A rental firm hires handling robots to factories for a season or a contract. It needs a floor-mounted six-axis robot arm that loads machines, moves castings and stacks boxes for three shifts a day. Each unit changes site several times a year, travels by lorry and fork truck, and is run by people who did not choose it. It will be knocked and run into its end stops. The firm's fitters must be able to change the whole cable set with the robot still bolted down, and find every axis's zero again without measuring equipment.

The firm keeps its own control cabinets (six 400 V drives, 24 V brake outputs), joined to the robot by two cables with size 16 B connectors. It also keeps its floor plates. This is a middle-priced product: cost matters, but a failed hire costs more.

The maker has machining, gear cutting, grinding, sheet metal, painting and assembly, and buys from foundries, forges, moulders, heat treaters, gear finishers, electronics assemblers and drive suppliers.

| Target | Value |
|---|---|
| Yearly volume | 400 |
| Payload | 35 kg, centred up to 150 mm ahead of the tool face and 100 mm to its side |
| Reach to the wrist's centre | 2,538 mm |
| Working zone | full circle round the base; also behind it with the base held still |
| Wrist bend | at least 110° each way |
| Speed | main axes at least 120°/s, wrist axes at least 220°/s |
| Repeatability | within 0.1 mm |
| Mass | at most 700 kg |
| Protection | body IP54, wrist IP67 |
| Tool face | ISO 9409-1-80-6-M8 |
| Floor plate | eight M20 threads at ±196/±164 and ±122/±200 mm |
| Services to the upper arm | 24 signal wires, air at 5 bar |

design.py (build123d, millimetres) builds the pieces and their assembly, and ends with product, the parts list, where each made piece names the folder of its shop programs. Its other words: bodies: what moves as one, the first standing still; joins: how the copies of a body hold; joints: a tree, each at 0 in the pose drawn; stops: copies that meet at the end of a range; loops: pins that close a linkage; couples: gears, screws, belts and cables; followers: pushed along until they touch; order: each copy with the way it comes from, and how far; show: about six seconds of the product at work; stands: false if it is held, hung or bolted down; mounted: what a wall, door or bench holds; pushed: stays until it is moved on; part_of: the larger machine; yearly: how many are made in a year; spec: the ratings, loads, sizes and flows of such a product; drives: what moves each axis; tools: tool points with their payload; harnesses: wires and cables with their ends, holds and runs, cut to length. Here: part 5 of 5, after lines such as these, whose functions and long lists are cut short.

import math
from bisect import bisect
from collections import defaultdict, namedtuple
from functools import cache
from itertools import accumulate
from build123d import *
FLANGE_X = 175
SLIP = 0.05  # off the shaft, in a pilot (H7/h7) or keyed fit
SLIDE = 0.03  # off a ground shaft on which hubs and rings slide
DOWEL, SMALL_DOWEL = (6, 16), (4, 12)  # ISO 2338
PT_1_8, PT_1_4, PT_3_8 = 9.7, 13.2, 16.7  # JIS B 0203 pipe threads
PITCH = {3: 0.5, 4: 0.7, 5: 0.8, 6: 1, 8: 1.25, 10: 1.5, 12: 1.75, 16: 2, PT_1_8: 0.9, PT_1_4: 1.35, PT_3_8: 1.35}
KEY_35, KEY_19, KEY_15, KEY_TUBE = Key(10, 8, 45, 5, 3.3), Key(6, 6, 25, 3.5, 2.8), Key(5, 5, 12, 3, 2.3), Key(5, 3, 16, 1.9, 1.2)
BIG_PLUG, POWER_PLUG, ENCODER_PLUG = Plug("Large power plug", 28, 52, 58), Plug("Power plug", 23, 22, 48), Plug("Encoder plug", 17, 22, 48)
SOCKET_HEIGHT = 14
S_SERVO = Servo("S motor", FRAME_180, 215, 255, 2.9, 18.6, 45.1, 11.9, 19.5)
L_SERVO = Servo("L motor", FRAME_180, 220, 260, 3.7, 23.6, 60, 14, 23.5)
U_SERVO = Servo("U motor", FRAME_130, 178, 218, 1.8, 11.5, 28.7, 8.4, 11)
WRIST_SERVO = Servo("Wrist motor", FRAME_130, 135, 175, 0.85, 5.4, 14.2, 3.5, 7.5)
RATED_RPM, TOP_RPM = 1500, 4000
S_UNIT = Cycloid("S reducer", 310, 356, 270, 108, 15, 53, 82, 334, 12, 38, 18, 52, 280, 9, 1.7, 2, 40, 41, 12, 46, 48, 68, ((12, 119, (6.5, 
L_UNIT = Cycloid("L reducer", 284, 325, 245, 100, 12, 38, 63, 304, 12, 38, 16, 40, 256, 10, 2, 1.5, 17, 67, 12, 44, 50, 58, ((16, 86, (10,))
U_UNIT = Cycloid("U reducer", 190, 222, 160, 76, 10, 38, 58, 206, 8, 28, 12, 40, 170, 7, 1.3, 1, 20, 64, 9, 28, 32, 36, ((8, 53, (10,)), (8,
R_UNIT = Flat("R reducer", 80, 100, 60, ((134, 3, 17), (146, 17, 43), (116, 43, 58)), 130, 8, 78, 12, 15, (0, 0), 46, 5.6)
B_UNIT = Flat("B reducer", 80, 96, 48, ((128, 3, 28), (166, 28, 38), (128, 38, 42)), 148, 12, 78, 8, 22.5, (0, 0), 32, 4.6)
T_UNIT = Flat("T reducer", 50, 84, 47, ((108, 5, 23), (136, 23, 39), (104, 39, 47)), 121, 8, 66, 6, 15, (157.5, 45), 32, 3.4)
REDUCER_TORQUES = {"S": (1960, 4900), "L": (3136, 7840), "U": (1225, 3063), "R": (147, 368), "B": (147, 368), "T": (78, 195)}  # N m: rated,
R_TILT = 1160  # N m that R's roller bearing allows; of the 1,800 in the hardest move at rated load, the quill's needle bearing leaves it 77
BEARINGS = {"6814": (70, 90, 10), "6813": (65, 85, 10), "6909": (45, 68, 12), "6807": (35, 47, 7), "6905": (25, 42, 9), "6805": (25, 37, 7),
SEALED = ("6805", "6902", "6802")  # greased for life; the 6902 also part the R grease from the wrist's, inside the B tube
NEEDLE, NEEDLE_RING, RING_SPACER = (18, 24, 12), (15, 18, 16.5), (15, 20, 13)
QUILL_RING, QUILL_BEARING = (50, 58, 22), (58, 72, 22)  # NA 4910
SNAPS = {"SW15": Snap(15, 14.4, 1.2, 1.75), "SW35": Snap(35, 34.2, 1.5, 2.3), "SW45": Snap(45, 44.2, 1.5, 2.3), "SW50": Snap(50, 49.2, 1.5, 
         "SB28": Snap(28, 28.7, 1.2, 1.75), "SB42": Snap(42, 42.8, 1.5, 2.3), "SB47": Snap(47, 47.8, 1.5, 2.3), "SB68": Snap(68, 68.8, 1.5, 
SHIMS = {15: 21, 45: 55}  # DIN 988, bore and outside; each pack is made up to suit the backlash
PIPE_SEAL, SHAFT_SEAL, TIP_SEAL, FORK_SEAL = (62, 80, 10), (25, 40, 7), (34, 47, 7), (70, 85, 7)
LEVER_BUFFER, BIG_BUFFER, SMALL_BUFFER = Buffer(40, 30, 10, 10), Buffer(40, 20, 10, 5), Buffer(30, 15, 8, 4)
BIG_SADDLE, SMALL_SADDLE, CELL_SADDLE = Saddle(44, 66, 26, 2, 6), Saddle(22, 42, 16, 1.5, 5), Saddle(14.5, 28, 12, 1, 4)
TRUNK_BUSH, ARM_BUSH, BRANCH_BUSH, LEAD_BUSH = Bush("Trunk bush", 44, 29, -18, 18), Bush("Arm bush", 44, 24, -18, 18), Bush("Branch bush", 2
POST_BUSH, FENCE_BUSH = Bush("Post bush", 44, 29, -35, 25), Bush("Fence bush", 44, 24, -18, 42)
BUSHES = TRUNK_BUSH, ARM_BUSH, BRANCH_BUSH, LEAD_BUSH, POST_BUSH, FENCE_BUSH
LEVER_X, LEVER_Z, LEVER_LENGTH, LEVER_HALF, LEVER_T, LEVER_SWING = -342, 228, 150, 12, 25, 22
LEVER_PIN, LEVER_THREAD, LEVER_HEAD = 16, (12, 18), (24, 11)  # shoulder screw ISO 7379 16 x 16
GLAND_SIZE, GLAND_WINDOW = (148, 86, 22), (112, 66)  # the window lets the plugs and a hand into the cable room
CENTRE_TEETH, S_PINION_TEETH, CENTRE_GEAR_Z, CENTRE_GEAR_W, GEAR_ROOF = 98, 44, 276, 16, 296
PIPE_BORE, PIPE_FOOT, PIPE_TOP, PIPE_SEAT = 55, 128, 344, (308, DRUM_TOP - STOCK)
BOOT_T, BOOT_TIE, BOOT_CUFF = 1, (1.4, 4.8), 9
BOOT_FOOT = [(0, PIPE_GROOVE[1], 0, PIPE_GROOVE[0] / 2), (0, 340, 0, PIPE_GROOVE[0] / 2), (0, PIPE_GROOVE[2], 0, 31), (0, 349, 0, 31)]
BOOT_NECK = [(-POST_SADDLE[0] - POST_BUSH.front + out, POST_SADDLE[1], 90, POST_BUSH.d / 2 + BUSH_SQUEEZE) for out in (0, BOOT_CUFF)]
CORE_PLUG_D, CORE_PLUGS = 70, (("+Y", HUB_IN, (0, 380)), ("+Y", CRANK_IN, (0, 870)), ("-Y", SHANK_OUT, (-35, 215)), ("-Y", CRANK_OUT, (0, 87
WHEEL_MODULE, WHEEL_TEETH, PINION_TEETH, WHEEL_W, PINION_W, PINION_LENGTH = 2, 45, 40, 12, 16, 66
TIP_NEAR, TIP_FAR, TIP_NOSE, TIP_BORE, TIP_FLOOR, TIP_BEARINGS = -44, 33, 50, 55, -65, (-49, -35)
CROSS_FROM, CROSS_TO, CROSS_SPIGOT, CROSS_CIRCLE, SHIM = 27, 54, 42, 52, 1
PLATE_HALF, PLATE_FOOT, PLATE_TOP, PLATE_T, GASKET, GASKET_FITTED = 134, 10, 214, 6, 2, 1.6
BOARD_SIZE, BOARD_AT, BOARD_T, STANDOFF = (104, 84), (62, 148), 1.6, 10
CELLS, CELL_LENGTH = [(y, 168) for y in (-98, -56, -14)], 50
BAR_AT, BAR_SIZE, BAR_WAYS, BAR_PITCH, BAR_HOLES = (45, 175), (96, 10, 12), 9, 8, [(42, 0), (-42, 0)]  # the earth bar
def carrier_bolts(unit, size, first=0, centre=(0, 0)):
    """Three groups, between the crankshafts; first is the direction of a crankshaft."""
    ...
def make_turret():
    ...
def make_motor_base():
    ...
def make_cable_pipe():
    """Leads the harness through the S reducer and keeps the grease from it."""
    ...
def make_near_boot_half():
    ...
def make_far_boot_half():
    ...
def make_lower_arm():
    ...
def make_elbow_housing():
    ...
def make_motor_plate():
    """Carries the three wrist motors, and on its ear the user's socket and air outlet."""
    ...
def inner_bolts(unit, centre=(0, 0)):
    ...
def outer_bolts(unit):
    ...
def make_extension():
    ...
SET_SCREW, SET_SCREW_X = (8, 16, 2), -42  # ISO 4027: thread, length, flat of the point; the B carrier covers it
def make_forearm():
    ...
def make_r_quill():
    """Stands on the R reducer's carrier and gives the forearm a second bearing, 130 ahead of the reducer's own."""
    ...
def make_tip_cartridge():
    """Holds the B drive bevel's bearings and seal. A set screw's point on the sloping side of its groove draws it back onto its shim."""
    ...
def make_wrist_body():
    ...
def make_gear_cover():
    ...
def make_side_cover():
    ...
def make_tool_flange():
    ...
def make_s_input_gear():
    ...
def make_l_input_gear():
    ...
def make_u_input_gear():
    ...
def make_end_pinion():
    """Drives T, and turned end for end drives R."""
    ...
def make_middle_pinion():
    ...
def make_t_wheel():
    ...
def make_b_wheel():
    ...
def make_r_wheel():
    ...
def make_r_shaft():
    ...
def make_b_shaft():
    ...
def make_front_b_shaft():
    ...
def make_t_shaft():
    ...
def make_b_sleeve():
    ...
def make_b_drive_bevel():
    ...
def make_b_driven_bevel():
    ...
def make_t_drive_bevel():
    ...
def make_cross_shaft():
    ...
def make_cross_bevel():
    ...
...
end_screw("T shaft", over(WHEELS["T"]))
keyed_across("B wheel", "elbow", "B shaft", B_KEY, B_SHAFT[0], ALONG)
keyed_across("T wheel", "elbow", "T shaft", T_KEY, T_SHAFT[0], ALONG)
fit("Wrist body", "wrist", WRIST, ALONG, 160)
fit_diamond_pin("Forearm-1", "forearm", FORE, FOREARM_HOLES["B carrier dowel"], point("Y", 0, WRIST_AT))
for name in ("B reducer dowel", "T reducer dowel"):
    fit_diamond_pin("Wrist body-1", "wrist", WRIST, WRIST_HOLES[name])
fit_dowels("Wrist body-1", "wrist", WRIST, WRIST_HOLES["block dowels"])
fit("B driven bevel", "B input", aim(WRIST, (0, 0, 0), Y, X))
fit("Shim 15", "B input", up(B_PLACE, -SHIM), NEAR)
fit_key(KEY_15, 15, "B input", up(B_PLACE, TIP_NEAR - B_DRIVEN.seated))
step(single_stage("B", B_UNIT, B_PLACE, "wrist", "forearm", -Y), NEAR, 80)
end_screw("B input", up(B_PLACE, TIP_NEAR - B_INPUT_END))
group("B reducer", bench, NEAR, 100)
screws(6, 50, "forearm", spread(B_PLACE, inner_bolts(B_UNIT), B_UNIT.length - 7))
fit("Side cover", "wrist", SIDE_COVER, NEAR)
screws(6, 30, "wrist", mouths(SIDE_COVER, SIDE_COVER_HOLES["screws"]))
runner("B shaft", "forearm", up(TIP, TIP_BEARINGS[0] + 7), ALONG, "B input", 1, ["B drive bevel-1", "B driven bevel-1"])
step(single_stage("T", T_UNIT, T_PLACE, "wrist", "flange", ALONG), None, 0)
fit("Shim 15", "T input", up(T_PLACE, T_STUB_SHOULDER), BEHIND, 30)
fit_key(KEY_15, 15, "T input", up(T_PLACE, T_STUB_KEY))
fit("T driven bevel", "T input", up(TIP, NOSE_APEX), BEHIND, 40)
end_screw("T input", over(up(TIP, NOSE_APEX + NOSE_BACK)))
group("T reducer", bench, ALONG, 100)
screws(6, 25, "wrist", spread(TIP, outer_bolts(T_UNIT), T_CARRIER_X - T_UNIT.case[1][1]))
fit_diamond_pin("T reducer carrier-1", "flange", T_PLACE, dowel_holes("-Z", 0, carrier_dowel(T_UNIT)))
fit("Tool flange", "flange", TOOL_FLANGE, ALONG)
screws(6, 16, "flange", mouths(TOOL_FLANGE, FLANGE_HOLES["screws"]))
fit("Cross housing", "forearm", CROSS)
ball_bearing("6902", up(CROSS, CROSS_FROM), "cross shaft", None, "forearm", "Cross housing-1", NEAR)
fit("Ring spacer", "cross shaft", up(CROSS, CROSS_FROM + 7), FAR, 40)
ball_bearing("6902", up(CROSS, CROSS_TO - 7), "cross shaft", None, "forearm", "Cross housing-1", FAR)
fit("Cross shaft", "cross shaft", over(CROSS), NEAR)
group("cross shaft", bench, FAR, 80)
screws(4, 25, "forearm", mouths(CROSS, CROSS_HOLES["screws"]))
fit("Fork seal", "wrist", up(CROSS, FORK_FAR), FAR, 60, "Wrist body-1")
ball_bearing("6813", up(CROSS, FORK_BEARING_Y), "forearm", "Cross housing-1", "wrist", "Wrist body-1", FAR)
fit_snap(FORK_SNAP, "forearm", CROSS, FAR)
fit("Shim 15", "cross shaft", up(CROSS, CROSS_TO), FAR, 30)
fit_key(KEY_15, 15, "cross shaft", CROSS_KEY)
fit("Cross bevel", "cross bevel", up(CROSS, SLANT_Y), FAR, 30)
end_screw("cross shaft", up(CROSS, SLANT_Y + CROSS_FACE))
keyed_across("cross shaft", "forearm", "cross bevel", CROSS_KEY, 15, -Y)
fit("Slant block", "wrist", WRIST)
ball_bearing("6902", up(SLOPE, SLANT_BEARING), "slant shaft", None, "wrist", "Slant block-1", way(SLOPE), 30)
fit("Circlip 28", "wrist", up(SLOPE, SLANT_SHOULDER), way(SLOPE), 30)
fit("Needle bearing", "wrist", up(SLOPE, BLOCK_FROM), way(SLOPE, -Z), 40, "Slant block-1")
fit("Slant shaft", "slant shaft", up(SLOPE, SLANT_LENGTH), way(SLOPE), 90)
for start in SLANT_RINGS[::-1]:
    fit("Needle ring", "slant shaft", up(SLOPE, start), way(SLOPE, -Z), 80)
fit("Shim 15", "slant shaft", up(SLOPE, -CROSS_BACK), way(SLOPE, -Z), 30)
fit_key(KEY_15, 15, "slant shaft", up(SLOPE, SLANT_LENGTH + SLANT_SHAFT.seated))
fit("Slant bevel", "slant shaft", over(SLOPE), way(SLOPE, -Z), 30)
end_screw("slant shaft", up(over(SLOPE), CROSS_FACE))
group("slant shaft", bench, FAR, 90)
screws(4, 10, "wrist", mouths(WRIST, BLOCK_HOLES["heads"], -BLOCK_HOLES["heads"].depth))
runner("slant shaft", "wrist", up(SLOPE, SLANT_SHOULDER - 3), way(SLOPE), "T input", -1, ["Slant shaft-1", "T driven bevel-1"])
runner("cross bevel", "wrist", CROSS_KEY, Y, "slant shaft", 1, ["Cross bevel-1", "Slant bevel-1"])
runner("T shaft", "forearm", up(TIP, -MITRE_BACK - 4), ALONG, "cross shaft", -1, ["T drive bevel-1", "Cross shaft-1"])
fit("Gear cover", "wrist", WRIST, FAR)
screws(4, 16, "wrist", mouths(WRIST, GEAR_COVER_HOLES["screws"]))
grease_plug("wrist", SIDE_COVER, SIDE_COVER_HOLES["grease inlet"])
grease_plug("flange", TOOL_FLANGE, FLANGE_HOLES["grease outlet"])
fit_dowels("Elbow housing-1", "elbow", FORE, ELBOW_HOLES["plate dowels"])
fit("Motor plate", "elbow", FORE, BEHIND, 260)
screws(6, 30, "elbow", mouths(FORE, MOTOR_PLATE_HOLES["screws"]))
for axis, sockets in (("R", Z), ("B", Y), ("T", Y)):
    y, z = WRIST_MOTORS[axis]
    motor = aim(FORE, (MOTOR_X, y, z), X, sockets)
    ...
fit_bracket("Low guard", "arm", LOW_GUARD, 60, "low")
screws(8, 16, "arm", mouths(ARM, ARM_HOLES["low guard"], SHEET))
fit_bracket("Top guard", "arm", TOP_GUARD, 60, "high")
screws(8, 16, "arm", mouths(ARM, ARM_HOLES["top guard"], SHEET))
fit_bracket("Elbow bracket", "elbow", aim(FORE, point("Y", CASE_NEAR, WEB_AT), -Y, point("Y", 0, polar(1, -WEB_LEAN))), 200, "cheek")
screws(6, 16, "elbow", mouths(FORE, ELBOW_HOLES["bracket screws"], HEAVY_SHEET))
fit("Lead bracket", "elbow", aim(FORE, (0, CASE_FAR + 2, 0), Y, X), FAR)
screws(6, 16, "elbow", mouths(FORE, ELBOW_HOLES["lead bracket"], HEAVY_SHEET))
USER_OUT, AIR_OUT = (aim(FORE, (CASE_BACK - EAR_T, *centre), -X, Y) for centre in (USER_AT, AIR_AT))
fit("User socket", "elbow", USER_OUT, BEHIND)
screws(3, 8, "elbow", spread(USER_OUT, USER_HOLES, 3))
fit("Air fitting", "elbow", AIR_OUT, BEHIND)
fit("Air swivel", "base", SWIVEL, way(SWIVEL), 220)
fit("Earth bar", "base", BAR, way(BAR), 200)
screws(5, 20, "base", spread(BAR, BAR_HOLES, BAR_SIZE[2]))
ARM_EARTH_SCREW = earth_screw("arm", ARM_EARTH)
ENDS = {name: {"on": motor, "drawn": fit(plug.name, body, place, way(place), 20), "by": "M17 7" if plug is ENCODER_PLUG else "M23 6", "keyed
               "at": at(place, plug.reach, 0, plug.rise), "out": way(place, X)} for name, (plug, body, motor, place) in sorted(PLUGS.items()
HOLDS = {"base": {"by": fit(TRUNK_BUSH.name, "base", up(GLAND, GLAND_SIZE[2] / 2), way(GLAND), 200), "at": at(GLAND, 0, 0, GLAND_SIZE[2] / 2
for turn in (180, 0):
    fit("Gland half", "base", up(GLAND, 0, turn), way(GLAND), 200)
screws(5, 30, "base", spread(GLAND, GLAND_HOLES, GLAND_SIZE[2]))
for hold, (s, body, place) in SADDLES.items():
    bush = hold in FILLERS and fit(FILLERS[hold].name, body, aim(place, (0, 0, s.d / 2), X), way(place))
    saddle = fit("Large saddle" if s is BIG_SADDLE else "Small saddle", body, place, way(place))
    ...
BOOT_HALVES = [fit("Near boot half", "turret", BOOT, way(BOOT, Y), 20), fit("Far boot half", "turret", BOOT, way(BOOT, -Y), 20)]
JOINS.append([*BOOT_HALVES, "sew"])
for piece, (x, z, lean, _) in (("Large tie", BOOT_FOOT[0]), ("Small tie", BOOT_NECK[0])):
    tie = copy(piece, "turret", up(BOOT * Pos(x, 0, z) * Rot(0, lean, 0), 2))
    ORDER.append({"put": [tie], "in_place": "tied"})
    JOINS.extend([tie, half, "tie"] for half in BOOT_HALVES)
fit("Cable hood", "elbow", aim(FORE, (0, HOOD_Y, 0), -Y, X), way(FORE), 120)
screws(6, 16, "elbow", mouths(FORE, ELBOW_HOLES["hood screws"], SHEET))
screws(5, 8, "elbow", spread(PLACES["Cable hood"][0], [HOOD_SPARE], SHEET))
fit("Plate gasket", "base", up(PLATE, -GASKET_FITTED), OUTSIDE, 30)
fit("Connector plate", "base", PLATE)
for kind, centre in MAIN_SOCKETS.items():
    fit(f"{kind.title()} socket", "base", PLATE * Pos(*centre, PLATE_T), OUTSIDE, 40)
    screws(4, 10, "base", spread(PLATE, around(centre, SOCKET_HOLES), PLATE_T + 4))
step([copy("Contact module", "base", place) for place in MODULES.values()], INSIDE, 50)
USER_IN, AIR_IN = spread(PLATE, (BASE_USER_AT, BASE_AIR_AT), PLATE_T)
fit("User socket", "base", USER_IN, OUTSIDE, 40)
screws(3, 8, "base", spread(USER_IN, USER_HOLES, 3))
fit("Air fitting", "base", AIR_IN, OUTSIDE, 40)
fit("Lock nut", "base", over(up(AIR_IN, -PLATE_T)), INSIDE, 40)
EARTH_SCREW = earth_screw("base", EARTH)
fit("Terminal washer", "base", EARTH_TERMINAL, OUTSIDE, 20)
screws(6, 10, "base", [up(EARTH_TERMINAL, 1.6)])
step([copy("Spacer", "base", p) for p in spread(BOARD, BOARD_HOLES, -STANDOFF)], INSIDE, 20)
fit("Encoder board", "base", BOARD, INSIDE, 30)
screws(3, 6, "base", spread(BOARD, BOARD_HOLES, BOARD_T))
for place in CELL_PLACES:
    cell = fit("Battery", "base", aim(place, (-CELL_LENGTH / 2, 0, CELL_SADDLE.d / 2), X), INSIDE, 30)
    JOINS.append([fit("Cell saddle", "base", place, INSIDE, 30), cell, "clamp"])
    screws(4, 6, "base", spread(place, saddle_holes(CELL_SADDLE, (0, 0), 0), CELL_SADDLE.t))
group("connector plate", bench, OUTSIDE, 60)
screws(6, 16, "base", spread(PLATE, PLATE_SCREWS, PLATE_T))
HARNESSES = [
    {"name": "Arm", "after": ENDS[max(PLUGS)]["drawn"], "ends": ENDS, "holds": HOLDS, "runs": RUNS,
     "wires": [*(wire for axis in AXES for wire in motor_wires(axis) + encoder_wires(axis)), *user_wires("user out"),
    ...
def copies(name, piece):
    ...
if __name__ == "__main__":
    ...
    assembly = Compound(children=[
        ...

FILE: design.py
        PLACES["S centre bearing inner"][0] * inner_ring("6814"),  # S centre bearing inner-1
        PLACES["S centre bearing outer"][0] * outer_ring("6814"),  # S centre bearing outer-1
        PLACES["Bearing 6814 inner"][0] * inner_ring("6814"),  # Bearing 6814 inner-1
        PLACES["Bearing 6814 outer"][0] * outer_ring("6814"),  # Bearing 6814 outer-1
        PLACES["Turret"][0] * make_turret(),  # Turret-1
        PLACES["Cable pipe"][0] * make_cable_pipe(),  # Cable pipe-1
        *copies("Pipe grommet", pipe_grommet()),  # Pipe grommet
        *copies("Screw M12x70", cap_screw(12, 70)),  # Screw M12x70
        PLACES["Motor base"][0] * make_motor_base(),  # Motor base-1
        PLACES["S motor frame"][0] * servo_frame(S_SERVO),  # S motor frame-1
        PLACES["S motor stator"][0] * servo_stator(S_SERVO),  # S motor stator-1
        PLACES["S motor brake"][0] * servo_brake(S_SERVO),  # S motor brake-1
        PLACES["S motor encoder"][0] * servo_encoder(S_SERVO),  # S motor encoder-1
        PLACES["S motor rotor"][0] * servo_rotor(S_SERVO),  # S motor rotor-1
        *copies("Key 10x8", parallel_key(KEY_35)),  # Key 10x8
        PLACES["S input gear"][0] * make_s_input_gear(),  # S input gear-1
        *copies("Screw M8x60", cap_screw(8, 60)),  # Screw M8x60
        *copies("Screw M12x130", cap_screw(12, 130)),  # Screw M12x130
        PLACES["Medium plug"][0] * pipe_plug(PT_1_4),  # Medium plug-1
        PLACES["L reducer case"][0] * reducer_case(L_UNIT),  # L reducer case-1
        PLACES["L reducer carrier"][0] * reducer_carrier(L_UNIT),  # L reducer carrier-1
        *copies("L reducer bearing", main_bearing(L_UNIT)),  # L reducer bearing
        PLACES["L reducer seal"][0] * reducer_seal(L_UNIT),  # L reducer seal-1
        *copies("L reducer crank", reducer_crank(L_UNIT)),  # L reducer crank
        PLACES["L reducer disc A"][0] * reducer_disc(L_UNIT, 1),  # L reducer disc A-1
        PLACES["L reducer disc B"][0] * reducer_disc(L_UNIT, -1),  # L reducer disc B-1
        PLACES["L O-ring"][0] * o_ring(L_UNIT.body - 3.2),  # L O-ring-1
        *copies("Screw M12x45", cap_screw(12, 45)),  # Screw M12x45
        PLACES["L motor frame"][0] * servo_frame(L_SERVO),  # L motor frame-1
        PLACES["L motor stator"][0] * servo_stator(L_SERVO),  # L motor stator-1
        PLACES["L motor brake"][0] * servo_brake(L_SERVO),  # L motor brake-1
        PLACES["L motor encoder"][0] * servo_encoder(L_SERVO),  # L motor encoder-1
        PLACES["L motor rotor"][0] * servo_rotor(L_SERVO),  # L motor rotor-1
        PLACES["L input gear"][0] * make_l_input_gear(),  # L input gear-1
        PLACES["Screw M8x70"][0] * cap_screw(8, 70),  # Screw M8x70-1
        *copies("Screw M12x35", cap_screw(12, 35)),  # Screw M12x35
        PLACES["Near boot half"][0] * make_near_boot_half(),  # Near boot half-1
        PLACES["Far boot half"][0] * make_far_boot_half(),  # Far boot half-1
        PLACES["Large tie"][0] * cable_tie(BOOT_FOOT[0]),  # Large tie-1
        PLACES["Small tie"][0] * cable_tie(BOOT_NECK[0]),  # Small tie-1
        PLACES["Turret bracket"][0] * make_turret_bracket(),  # Turret bracket-1
        *copies("Clinch nut", clinch_nut()),  # Clinch nut
        *copies("Screw M8x16", cap_screw(8, 16)),  # Screw M8x16
        PLACES["Lower arm"][0] * make_lower_arm(),  # Lower arm-1
        *copies("Core plug", cup_plug(CORE_PLUG_D, 8)),  # Core plug
        *copies("Large buffer", buffer(BIG_BUFFER)),  # Large buffer
        *copies("Screw M16x80", cap_screw(16, 80)),  # Screw M16x80
        *copies("Screw M10x80", cap_screw(10, 80)),  # Screw M10x80
        PLACES["U reducer case"][0] * reducer_case(U_UNIT),  # U reducer case-1
        PLACES["U reducer carrier"][0] * reducer_carrier(U_UNIT),  # U reducer carrier-1
        *copies("U reducer bearing", main_bearing(U_UNIT)),  # U reducer bearing
        PLACES["U reducer seal"][0] * reducer_seal(U_UNIT),  # U reducer seal-1
        *copies("U reducer crank", reducer_crank(U_UNIT)),  # U reducer crank
        PLACES["U reducer disc A"][0] * reducer_disc(U_UNIT, 1),  # U reducer disc A-1
        PLACES["U reducer disc B"][0] * reducer_disc(U_UNIT, -1),  # U reducer disc B-1
        PLACES["U O-ring"][0] * o_ring(U_UNIT.body - 3.2),  # U O-ring-1
        PLACES["Elbow housing"][0] * make_elbow_housing(),  # Elbow housing-1
        *copies("Screw M8x40", cap_screw(8, 40)),  # Screw M8x40
        PLACES["U motor frame"][0] * servo_frame(U_SERVO),  # U motor frame-1
        PLACES["U motor stator"][0] * servo_stator(U_SERVO),  # U motor stator-1
        PLACES["U motor brake"][0] * servo_brake(U_SERVO),  # U motor brake-1
        PLACES["U motor encoder"][0] * servo_encoder(U_SERVO),  # U motor encoder-1
        PLACES["U motor rotor"][0] * servo_rotor(U_SERVO),  # U motor rotor-1
        *copies("Key 6x6", parallel_key(KEY_19)),  # Key 6x6
        PLACES["U input gear"][0] * make_u_input_gear(),  # U input gear-1
        PLACES["Screw M6x55"][0] * cap_screw(6, 55),  # Screw M6x55-1
        *copies("Screw M8x25", cap_screw(8, 25)),  # Screw M8x25
        *copies("Small plug", pipe_plug(PT_1_8)),  # Small plug
        PLACES["Bearing 6909 inner"][0] * inner_ring("6909"),  # Bearing 6909 inner-1
        PLACES["Bearing 6909 outer"][0] * outer_ring("6909"),  # Bearing 6909 outer-1
        PLACES["R shaft"][0] * make_r_shaft(),  # R shaft-1
        *copies("Key 5x3", parallel_key(KEY_TUBE)),  # Key 5x3
        PLACES["R wheel"][0] * make_r_wheel(),  # R wheel-1
        PLACES["Dowel"][0] * dowel(*DOWEL),  # Dowel-1
        *copies("Diamond pin", diamond_pin(*DOWEL)),  # Diamond pin
        PLACES["Small dowel"][0] * dowel(*SMALL_DOWEL),  # Small dowel-1
        PLACES["Small diamond pin"][0] * diamond_pin(*SMALL_DOWEL),  # Small diamond pin-1
        PLACES["Extension"][0] * make_extension(),  # Extension-1
        *copies("Screw M8x30", cap_screw(8, 30)),  # Screw M8x30
        PLACES["R reducer case"][0] * flat_case(R_UNIT),  # R reducer case-1
        PLACES["R reducer carrier"][0] * flat_carrier(R_UNIT),  # R reducer carrier-1
        PLACES["R reducer input"][0] * flat_input(R_UNIT),  # R reducer input-1
        PLACES["R reducer disc A"][0] * flat_disc(R_UNIT, 1),  # R reducer disc A-1
        PLACES["R reducer disc B"][0] * flat_disc(R_UNIT, -1),  # R reducer disc B-1
        PLACES["Forearm"][0] * make_forearm(),  # Forearm-1
        PLACES["Bearing 6805 inner"][0] * inner_ring("6805"),  # Bearing 6805 inner-1
        PLACES["Bearing 6805 outer"][0] * outer_ring("6805"),  # Bearing 6805 outer-1
        PLACES["Shaft seal"][0] * oil_seal(*SHAFT_SEAL),  # Shaft seal-1
        PLACES["R quill"][0] * make_r_quill(),  # R quill-1
        PLACES["Quill ring"][0] * washer(*QUILL_RING),  # Quill ring-1
        PLACES["Quill bearing"][0] * washer(QUILL_BEARING[0] + SLIDE, *QUILL_BEARING[1:]),  # Quill bearing-1
        *copies("Screw M6x90", cap_screw(6, 90)),  # Screw M6x90
        *copies("Screw M6x70", cap_screw(6, 70)),  # Screw M6x70

        PLACES["Tip cartridge"][0] * make_tip_cartridge(),  # Tip cartridge-1
        PLACES["Set screw"][0] * set_screw(),  # Set screw-1
        *copies("Snap ring SW15", snap_ring("SW15")),  # Snap ring SW15
        *copies("Snap ring SW35", snap_ring("SW35")),  # Snap ring SW35
        *copies("Snap ring SW45", snap_ring("SW45")),  # Snap ring SW45
        *copies("Snap ring SW50", snap_ring("SW50")),  # Snap ring SW50
        *copies("Snap ring SW65", snap_ring("SW65")),  # Snap ring SW65
        *copies("Snap ring SB28", snap_ring("SB28")),  # Snap ring SB28
        *copies("Snap ring SB42", snap_ring("SB42")),  # Snap ring SB42
        *copies("Snap ring SB47", snap_ring("SB47")),  # Snap ring SB47
        *copies("Snap ring SB68", snap_ring("SB68")),  # Snap ring SB68
        *copies("Snap ring SB72", snap_ring("SB72")),  # Snap ring SB72
        PLACES["B drive bevel"][0] * make_b_drive_bevel(),  # B drive bevel-1
        *copies("Bearing 6807 inner", inner_ring("6807")),  # Bearing 6807 inner
        *copies("Bearing 6807 outer", outer_ring("6807")),  # Bearing 6807 outer
        PLACES["Tip seal"][0] * oil_seal(*TIP_SEAL),  # Tip seal-1
        PLACES["B shaft"][0] * make_b_shaft(),  # B shaft-1
        PLACES["Front B shaft"][0] * make_front_b_shaft(),  # Front B shaft-1
        PLACES["B sleeve"][0] * make_b_sleeve(),  # B sleeve-1
        PLACES["Bearing 6802 inner"][0] * inner_ring("6802"),  # Bearing 6802 inner-1
        PLACES["Bearing 6802 outer"][0] * outer_ring("6802"),  # Bearing 6802 outer-1
        *copies("Bearing 6902 inner", inner_ring("6902")),  # Bearing 6902 inner
        *copies("Bearing 6902 outer", outer_ring("6902")),  # Bearing 6902 outer
        PLACES["Bearing 6905 inner"][0] * inner_ring("6905"),  # Bearing 6905 inner-1
        PLACES["Bearing 6905 outer"][0] * outer_ring("6905"),  # Bearing 6905 outer-1
        PLACES["Shim 45"][0] * washer(45, SHIMS[45] - SLIP, SHIM),  # Shim 45-1
        PLACES["B wheel"][0] * make_b_wheel(),  # B wheel-1
        PLACES["T shaft"][0] * make_t_shaft(),  # T shaft-1
        *copies("Shim 15", washer(15, SHIMS[15], SHIM)),  # Shim 15
        *copies("Key 5x5", parallel_key(KEY_15)),  # Key 5x5
        PLACES["T drive bevel"][0] * make_t_drive_bevel(),  # T drive bevel-1
        *copies("End washer M5", washer(5.5, 18, 2)),  # End washer M5
        *copies("Screw M5x12", cap_screw(5, 12)),  # Screw M5x12
        PLACES["T wheel"][0] * make_t_wheel(),  # T wheel-1
        PLACES["Nose cap"][0] * cup_plug(TIP_BORE, 8),  # Nose cap-1
        PLACES["Wrist body"][0] * make_wrist_body(),  # Wrist body-1
        PLACES["B driven bevel"][0] * make_b_driven_bevel(),  # B driven bevel-1
        PLACES["B reducer case"][0] * flat_case(B_UNIT),  # B reducer case-1
        PLACES["B reducer carrier"][0] * flat_carrier(B_UNIT),  # B reducer carrier-1
        PLACES["B reducer input"][0] * flat_input(B_UNIT),  # B reducer input-1
        PLACES["B reducer disc A"][0] * flat_disc(B_UNIT, 1),  # B reducer disc A-1
        PLACES["B reducer disc B"][0] * flat_disc(B_UNIT, -1),  # B reducer disc B-1
        *copies("Screw M6x50", cap_screw(6, 50)),  # Screw M6x50
        PLACES["Side cover"][0] * make_side_cover(),  # Side cover-1
        *copies("Screw M6x30", cap_screw(6, 30)),  # Screw M6x30
        PLACES["T reducer case"][0] * flat_case(T_UNIT),  # T reducer case-1
        PLACES["T reducer carrier"][0] * flat_carrier(T_UNIT),  # T reducer carrier-1
        PLACES["T reducer input"][0] * flat_input(T_UNIT),  # T reducer input-1
        PLACES["T reducer disc A"][0] * flat_disc(T_UNIT, 1),  # T reducer disc A-1
        PLACES["T reducer disc B"][0] * flat_disc(T_UNIT, -1),  # T reducer disc B-1
        PLACES["T driven bevel"][0] * make_t_driven_bevel(),  # T driven bevel-1
        *copies("Screw M6x25", cap_screw(6, 25)),  # Screw M6x25
        PLACES["Tool flange"][0] * make_tool_flange(),  # Tool flange-1
        *copies("Screw M6x16", cap_screw(6, 16)),  # Screw M6x16
        PLACES["Cross housing"][0] * make_cross_housing(),  # Cross housing-1
        PLACES["Ring spacer"][0] * washer(*RING_SPACER),  # Ring spacer-1
        PLACES["Cross shaft"][0] * make_cross_shaft(),  # Cross shaft-1
        *copies("Screw M4x25", cap_screw(4, 25)),  # Screw M4x25
        PLACES["Fork seal"][0] * oil_seal(*FORK_SEAL),  # Fork seal-1
        PLACES["Bearing 6813 inner"][0] * inner_ring("6813"),  # Bearing 6813 inner-1
        PLACES["Bearing 6813 outer"][0] * outer_ring("6813"),  # Bearing 6813 outer-1
        PLACES["Cross bevel"][0] * make_cross_bevel(),  # Cross bevel-1
        PLACES["Slant shaft"][0] * make_slant_shaft(),  # Slant shaft-1
        PLACES["Circlip 28"][0] * circlip(),  # Circlip 28-1
        *copies("Needle ring", washer(*NEEDLE_RING)),  # Needle ring
        PLACES["Slant block"][0] * make_slant_block(),  # Slant block-1
        PLACES["Needle bearing"][0] * washer(NEEDLE[0] + SLIP, *NEEDLE[1:]),  # Needle bearing-1
        PLACES["Slant bevel"][0] * make_slant_bevel(),  # Slant bevel-1
        *copies("Screw M4x16", cap_screw(4, 16)),  # Screw M4x16
        PLACES["Gear cover"][0] * make_gear_cover(),  # Gear cover-1
        PLACES["Motor plate"][0] * make_motor_plate(),  # Motor plate-1
        *copies("Wrist motor frame", servo_frame(WRIST_SERVO)),  # Wrist motor frame
        *copies("Wrist motor stator", servo_stator(WRIST_SERVO)),  # Wrist motor stator
        *copies("Wrist motor brake", servo_brake(WRIST_SERVO)),  # Wrist motor brake
        *copies("Wrist motor encoder", servo_encoder(WRIST_SERVO)),  # Wrist motor encoder
        *copies("Wrist motor rotor", servo_rotor(WRIST_SERVO)),  # Wrist motor rotor
        *copies("End pinion", make_end_pinion()),  # End pinion
        *copies("End washer M6", washer(6.6, 22, 2)),  # End washer M6
        *copies("Screw M6x40", cap_screw(6, 40)),  # Screw M6x40
        PLACES["Middle pinion"][0] * make_middle_pinion(),  # Middle pinion-1
        PLACES["Low guard"][0] * make_low_guard(),  # Low guard-1
        PLACES["Top guard"][0] * make_top_guard(),  # Top guard-1
        PLACES["Elbow bracket"][0] * make_elbow_bracket(),  # Elbow bracket-1
        *copies("User socket", user_socket()),  # User socket
        *copies("Screw M3x8", cap_screw(3, 8)),  # Screw M3x8
        *copies("Air fitting", air_fitting()),  # Air fitting
        PLACES["Lead bracket"][0] * make_lead_bracket(),  # Lead bracket-1
        PLACES["Air swivel"][0] * air_swivel(),  # Air swivel-1
        *copies("Gland half", gland_half()),  # Gland half
        *copies("Screw M5x30", cap_screw(5, 30)),  # Screw M5x30
        *copies("Trunk bush", cable_bush(TRUNK_BUSH)),  # Trunk bush
        PLACES["Post bush"][0] * cable_bush(POST_BUSH),  # Post bush-1
        PLACES["Fence bush"][0] * cable_bush(FENCE_BUSH),  # Fence bush-1
        *copies("Arm bush", cable_bush(ARM_BUSH)),  # Arm bush
        *copies("Branch bush", cable_bush(BRANCH_BUSH)),  # Branch bush
        *copies("Lead bush", cable_bush(LEAD_BUSH)),  # Lead bush
        PLACES["Earth bar"][0] * earth_bar(),  # Earth bar-1
        *copies("Screw M5x20", cap_screw(5, 20)),  # Screw M5x20
        PLACES["Terminal washer"][0] * washer(6.4, 12, 1.6),  # Terminal washer-1
        *copies("Screw M6x12", cap_screw(6, 12)),  # Screw M6x12
        *copies("Earth washer", washer(5.3, 10, 1)),  # Earth washer
        *copies("Screw M5x8", cap_screw(5, 8)),  # Screw M5x8
        *copies("Encoder plug", angled_plug(ENCODER_PLUG)),  # Encoder plug
        *copies("Power plug", angled_plug(POWER_PLUG)),  # Power plug
        *copies("Large power plug", angled_plug(BIG_PLUG)),  # Large power plug
        *copies("Large saddle", saddle_clamp(BIG_SADDLE)),  # Large saddle
        *copies("Screw M6x10", cap_screw(6, 10)),  # Screw M6x10
        *copies("Small saddle", saddle_clamp(SMALL_SADDLE)),  # Small saddle
        *copies("Screw M5x10", cap_screw(5, 10)),  # Screw M5x10
        PLACES["Cable hood"][0] * make_cable_hood(),  # Cable hood-1
        PLACES["Plate gasket"][0] * make_plate_gasket(),  # Plate gasket-1
        PLACES["Connector plate"][0] * make_connector_plate(),  # Connector plate-1
        PLACES["Power socket"][0] * main_socket(modular=True),  # Power socket-1
        *copies("Contact module", contact_module()),  # Contact module
        *copies("Screw M4x10", cap_screw(4, 10)),  # Screw M4x10
        PLACES["Signal socket"][0] * main_socket(modular=False),  # Signal socket-1
        PLACES["Lock nut"][0] * lock_nut(),  # Lock nut-1
        *copies("Spacer", spacer()),  # Spacer
        PLACES["Encoder board"][0] * make_encoder_board(),  # Encoder board-1
        *copies("Screw M3x6", cap_screw(3, 6)),  # Screw M3x6
        *copies("Battery", dowel(CELL_SADDLE.d, CELL_LENGTH)),  # Battery
        *copies("Cell saddle", saddle_clamp(CELL_SADDLE)),  # Cell saddle
        *copies("Screw M4x6", cap_screw(4, 6)),  # Screw M4x6
    ])

# ================================================================ Product
BLUE, BLACK = "#1f62c4 paint", "#2b2e2c paint"
# The aluminium castings come from the foundry heat-treated to T6, which is no step here
GEAR_STEEL, SHAFT_STEEL, CASTING, PLATE_STEEL = "case-hardening steel 16MnCr5", "alloy steel 42CrMo4", "aluminium A356", "mild steel S235"
MADE = [
    ("ductile iron", BLUE, ["Base", "Turret", "Lower arm"]),
    (CASTING, BLUE, ["Motor base", "Elbow housing", "Extension", "Forearm", "Wrist body", "Gear cover"]),
    ("aluminium 6061-T6", BLUE, ["Motor plate", "Side cover"]),
    ("aluminium 6061-T6", "aluminium", ["Slant block"]),
    ("steel C45", "steel", ["Cable pipe", "Cross housing", "R quill", "Tip cartridge"]),
    ("steel C45", "zinc steel", ["Tool flange"]),
    ("wear steel 450 HB", "zinc steel", ["Stop lever"]),
    (GEAR_STEEL, "steel", ["S input gear", "L input gear", "U input gear", "End pinion", "Middle pinion", "R wheel", "B wheel", "T wheel",
                           "B drive bevel", "B driven bevel", "T drive bevel", "Cross shaft", "Cross bevel", "Slant bevel", "Slant shaft", "T driven bevel"]),
    (SHAFT_STEEL, "steel", ["R shaft", "B shaft", "Front B shaft", "B sleeve", "T shaft"]),
    (PLATE_STEEL, BLACK, ["Low guard", "Top guard", "Turret bracket", "Elbow bracket", "Lead bracket", "Cable hood"]),
    (PLATE_STEEL, BLUE, ["Connector plate"]),
    ("rubber NBR", "black rubber", ["Plate gasket"]),
    ("fabric", "grey fabric", ["Near boot half", "Far boot half"]),
    ("FR4", "green plastic", ["Encoder board"]),
]
PIECES = {name: {"folder": name.lower().replace(" ", "_"), "material": material, "finish": finish} for material, finish, names in MADE for name in names}
for side in ("Near", "Far"):
    PIECES[f"{side} boot half"]["flexible"] = True


def thread(male, d, start, end, pitch=None):
    return {"male": male, "d": d, "pitch": pitch or PITCH[d], "from": list(start), "to": list(end)}


def tapped(d, centres, start, end):
    return [thread(False, d, (*c, start), (*c, end)) for c in centres]


def buy(piece, name, finish="steel", grams=None, threads=None, material="steel", **more):
    given = {"grams": grams and round(grams), "threads": threads, **more}
    PIECES[piece] = {"bought": name, "finish": finish, "material": material, **{k: v for k, v in given.items() if v}}


for m in (S_SERVO, L_SERVO, U_SERVO, WRIST_SERVO):
    name, g, f = f"AC servo motor 400 V {m.kw} kW, {RATED_RPM} rpm rated and {TOP_RPM} rpm top speed, with 24 V brake and absolute encoder", 1000 * m.kg, m.frame
    sockets = [thread(True, p.d, (x + SOCKET_HEIGHT, y, z), (x, y, z), 1) for p, (x, y, z) in motor_sockets(m).items()]
    buy(f"{m.name} frame", name, BLACK, 0.3 * g, [*sockets, thread(False, 4, (0, f.square / 2, -f.plate / 2), (0, f.square / 2 - 8, -f.plate / 2))], "aluminium")
    buy(f"{m.name} stator", name, "copper", 0.33 * g)
    buy(f"{m.name} rotor", name, "steel", 0.22 * g, tapped(f.end_screw, [(0, 0)], f.tip, f.tip - 22))
    buy(f"{m.name} brake", name, "zinc steel", 0.145 * g)
    buy(f"{m.name} encoder", name, "green plastic", 0.005 * g, material="plastic")
for u in (S_UNIT, L_UNIT, U_UNIT):
    name, g = f"two-stage cycloidal reducer, size {u.flange}, {REDUCER_TORQUES[u.name[0]][0]} N m, with main bearings and oil seal", 1000 * u.kg
    buy(f"{u.name} case", name, BLUE, 0.28 * g)
    buy(f"{u.name} carrier", name, "steel", 0.43 * g, [t for d in sorted({b[0] for b in u.bolts}) for t in tapped(d, carrier_bolts(u, d), 0, 12 - u.plate)])
    buy(f"{u.name} crank", name, "blackened steel", 0.02 * g)
    buy(f"{u.name} bearing", name, "chrome", 0.015 * g)
    buy(f"{u.name} seal", name, "black rubber", material="rubber FKM")
    for tag in "AB":
        buy(f"{u.name} disc {tag}", name, "steel", 0.1 * g)
    buy(f"{u.name[0]} O-ring", f"O-ring {u.body - 3.2:g} x 2 NBR", "black rubber", material="rubber NBR")
for piece, grams in (("S centre gear", 3600), ("S centre bearing inner", None), ("S centre bearing outer", None)):
    buy(piece, PIECES["S reducer case"]["bought"], grams=grams)
for u in (R_UNIT, B_UNIT, T_UNIT):
    name, g = f"cycloidal reducer {u.ratio}:1, size {u.case[1][0]}, with oil seal and output bearing" + f" for {R_TILT} N m of tilt" * (u is R_UNIT), 1000 * u.kg
    buy(f"{u.name} case", name, BLUE, 0.45 * g, u is R_UNIT and tapped(6, outer_bolts(u), u.case[1][2], u.case[1][1]))
    buy(f"{u.name} carrier", name, "steel", 0.35 * g, u is T_UNIT and tapped(6, inner_bolts(u), 0, 14))
    buy(f"{u.name} input", name, "blackened steel", 0.06 * g, u is T_UNIT and tapped(5, [(0, 0)], T_STUB_END, T_STUB_END - 12))
    for tag in "AB":
        buy(f"{u.name} disc {tag}", name, "steel", 0.055 * g)
for size, sizes in BEARINGS.items():
    for part in ("inner", "outer"):
        buy(f"Bearing {size} {part}", "ball bearing {} C3, {} x {} x {}".format(size + "-2RS" * (size in SEALED), *sizes))
PIECES.update({name: {"bought": "ISO4762 " + name.split()[1], "finish": "zinc steel"} for name in PLACES if name.startswith("Screw")})
PIECES.update({"Anchor washer": {"bought": "ISO7089 M20"}, "Earth washer": {"bought": "ISO7089 M5"}, "Terminal washer": {"bought": "ISO7089 M6"}, "Clinch nut": {"bought": "CLINCH M6"}})
PIECES.update({name: {"bought": "ISO2338 {}x{}".format(*pin)} for name, pin in (("Dowel", DOWEL), ("Small dowel", SMALL_DOWEL))})
for name, pin in (("Diamond pin", DOWEL), ("Small diamond pin", SMALL_DOWEL)):
    buy(name, "diamond locating pin {} x {}, hardened and ground, with a press-fit shank".format(*pin))
PIECES["Anchor screw"] = {"bought": "ISO4762 M20x30", "finish": "blackened steel", "hosted": True}  # without the 40 mm that lie in the floor plate
buy("Lever screw", f"shoulder screw ISO 7379 {LEVER_PIN} x {LEVER_PIN} M{LEVER_THREAD[0]}", "blackened steel", threads=[thread(True, LEVER_THREAD[0], (0, 0, 0), (0, 0, -LEVER_THREAD[1]))])
buy("Set screw", "cone point set screw ISO 4027 M{} x {}".format(*SET_SCREW), "blackened steel", threads=[thread(True, SET_SCREW[0], (0, 0, SET_SCREW[1]), (0, 0, 3))])
buy("Quill bearing", "needle bearing RNA 4910 C3, {} x {} x {}".format(*QUILL_BEARING))
buy("Needle bearing", "needle bearing HK 1812")
for name, sizes in (("Ring spacer", RING_SPACER), ("Needle ring", NEEDLE_RING), ("Quill ring", QUILL_RING)):
    buy(name, "ground steel ring IR {} x {} x {}".format(*sizes))
for name in SNAPS:
    buy(f"Snap ring {name}", f"snap ring {name}", "blackened steel", material="spring steel", flexible=True)
buy("Pipe grommet", f"plug-in grommet for a {PIPE_BORE} mm bore", "black rubber", material="rubber EPDM")
for key in (KEY_35, KEY_19, KEY_15, KEY_TUBE):
    buy(f"Key {key.w}x{key.h}", f"parallel key DIN 6885 {key.w} x {key.h} x {key.length}")
for d in (5, 6):
    buy(f"End washer M{d}", f"large washer ISO 7094 M{d}")
for d in SHIMS:
    buy(f"Shim {d}", f"shim washer DIN 988, {d} mm bore")
buy("Circlip 28", "circlip DIN 472 28", "blackened steel", material="spring steel", flexible=True)
for name, sizes in (("Pipe seal", PIPE_SEAL), ("Shaft seal", SHAFT_SEAL), ("Tip seal", TIP_SEAL), ("Fork seal", FORK_SEAL)):
    buy(name, "radial shaft seal {} x {} x {} FKM".format(*sizes), "black rubber", material="rubber FKM")
for name, d, finish in (("Nose cap", TIP_BORE, "black rubber"), ("Core plug", CORE_PLUG_D, BLUE)):
    buy(name, f"sealing end cap {d} x 8", finish, material="rubber NBR")  # seals and caps are a steel cup under about 1 mm of rubber, which takes the squeeze
for name, d, size in (("Small plug", PT_1_8, "1/8"), ("Medium plug", PT_1_4, "1/4"), ("Large plug", PT_3_8, "3/8")):
    buy(name, f"socket pipe plug PT{size}", BLUE, threads=[thread(True, d, (0, 0, 2), (0, 0, -6))])
for name, (d, height, stud, _) in (("Lever buffer", LEVER_BUFFER), ("Large buffer", BIG_BUFFER), ("Small buffer", SMALL_BUFFER)):
    buy(name, f"urethane stop buffer {d} x {height} with M{stud} steel stud", "black plastic", threads=[thread(True, stud, (0, 0, 0), (0, 0, -10))], material="plastic")
for name, s in (("Large saddle", BIG_SADDLE), ("Small saddle", SMALL_SADDLE), ("Cell saddle", CELL_SADDLE)):
    buy(name, f"saddle clip, {s.d} mm", "zinc steel")
for b in BUSHES:
    buy(b.name, f"slit rubber cable bush {b.d} x {b.bore} x {b.front - b.back}", "black rubber", material="rubber EPDM")

for p, grams in ((BIG_PLUG, 150), (POWER_PLUG, 80), (ENCODER_PLUG, 45)):
    buy(p.name, f"angled servo plug, {p.d} mm coupling, {'7 pins, screened, 50' if p is ENCODER_PLUG else '6 pins, 630'} V", BLACK, grams, [thread(False, p.d, (0, 0, 0), (0, 0, 10), 1)], "zinc")
buy("Power socket", "heavy-duty bulkhead socket 16 B, 400 V, with a leading earth, three clip-in modules of 3 x 40 A and 4 x 10 A, and one of 12 x 10 A", "grey paint", 250, material="aluminium")
buy("Contact module", PIECES["Power socket"]["bought"], "grey plastic", 20, material="plastic")
buy("Gland half", "split cable entry frame, IP54, for a {} x {} window".format(*GLAND_WINDOW), "black plastic", material="plastic")
for name, length in (("Large tie", 250), ("Small tie", 200)):
    buy(name, f"cable tie {length} x {BOOT_TIE[1]}", "black plastic", material="PA6", flexible=True)
buy("Earth bar", f"earth bar, {BAR_WAYS} screw terminals for 6 mm2", "brass", material="brass")
buy("Signal socket", "heavy-duty bulkhead socket 16 B, 40 crimp contacts, 250 V 10 A, coded", "grey paint", 290, material="aluminium")
buy("User socket", "flanged circular socket MIL-DTL-26482 16-26, 26 pins, with cap", "nickel", 50, material="zinc")
buy("Air fitting", "bulkhead push-in fitting PT3/8 for 8 mm hose", "nickel", threads=[thread(True, PT_3_8, (0, 0, 0), (0, 0, -11))], material="brass")
buy("Air swivel", "rotary bulkhead union PT3/8, push-in for 8 mm hose at both ends", "nickel", threads=[thread(True, PT_3_8, (0, 0, 0), (0, 0, -11))], material="brass")
buy("Lock nut", "lock nut 3/8", "nickel", threads=tapped(PT_3_8, [(0, 0)], 0, 4), material="brass")
buy("Spacer", f"hexagon spacer M3 x {STANDOFF}, male and female", "brass", threads=[thread(True, 3, (0, 0, 0), (0, 0, -PLATE_T)), thread(False, 3, (0, 0, STANDOFF), (0, 0, 3))], material="brass")
buy("Battery", "lithium battery pack ER6V 3.6 V 2 Ah with leads", "purple plastic", 18)

WRIST_STAGE, EFFICIENCY = WHEEL_TEETH / PINION_TEETH, 0.85
DRIVES = {"S": (S_SERVO, S_UNIT.pins * S_UNIT.planet / S_UNIT.sun * CENTRE_TEETH / S_PINION_TEETH, 180), "L": (L_SERVO, sun_ratio(L_UNIT), 140), "U": (U_SERVO, sun_ratio(U_UNIT), 178),
          "R": (WRIST_SERVO, R_UNIT.ratio * WRIST_STAGE, 250), "B": (WRIST_SERVO, B_UNIT.ratio * WRIST_STAGE, 250), "T": (WRIST_SERVO, T_UNIT.ratio * WRIST_STAGE, 360)}


def drive(axis):
    m, ratio, speed = DRIVES[axis]
    rated, peak = (min(int(torque * ratio * EFFICIENCY), allowed) for torque, allowed in zip((m.rated, m.peak), REDUCER_TORQUES[axis]))
    return {"joint": axis, "by": MOTORS[axis], "rated": rated, "peak": peak, "speed": speed, "brake": True, **{"B": {"with": "R"}, "T": {"with": "B"}}.get(axis, {})}


product = {
    "name": "Six-axis handling robot, 35 kg, 2538 mm reach",
    "yearly": 400,
    "pieces": PIECES,
    "bodies": dict(BODIES),
    "joins": JOINS,
    "joints": JOINTS,
    "couples": COUPLES,
    "loops": LOOPS,
    "followers": [{"joint": "stop lever", "between": ["Stop lever-1", "Turret-1"], "pushed": True}],
    "stops": [{"joint": "stop lever", "at": side * LEVER_SWING, "between": ["Stop lever-1", f"Lever buffer-{k}"]} for k, side in ((1, 1), (2, -1))],
    "drives": [drive(axis) for axis in DRIVES],
    "tools": [{"on": "Tool flange-1", "at": at(WRIST, FLANGE_X, 0, 0), "payload_kg": 35}],
    "harnesses": HARNESSES,
    "order": ORDER,
    "stands": False,
    "mounted": ["Base-1"],
    "part_of": "handling cell, on whose floor plate it is anchored",
    "spec": {"grams": 600000, "ip": 54,  # the wrist is IP67
             "mates": [["Tool flange-1", "PCD 80"]],
             "flows": [{"of": "air", "bar": 5, "in": at(AIR_IN, 0, 0, 12), "out": at(AIR_OUT, 0, 0, 12), "bore": 5}]},
    "show": [{"move": {"S": -50, "L": 75, "U": 25, "R": 0, "B": -58, "T": 90}, "seconds": 1.5},
             {"move": {"S": -10, "L": 30, "U": 35, "R": 180, "B": 70, "T": -90}, "seconds": 1.5},
             {"move": {"S": 70, "L": 80, "U": 45, "R": 180, "B": 73, "T": 180}, "seconds": 1.5},
             {"move": {"S": 0, "L": 0, "U": 0, "R": 0, "B": 0, "T": 0}, "seconds": 1.5}],
}
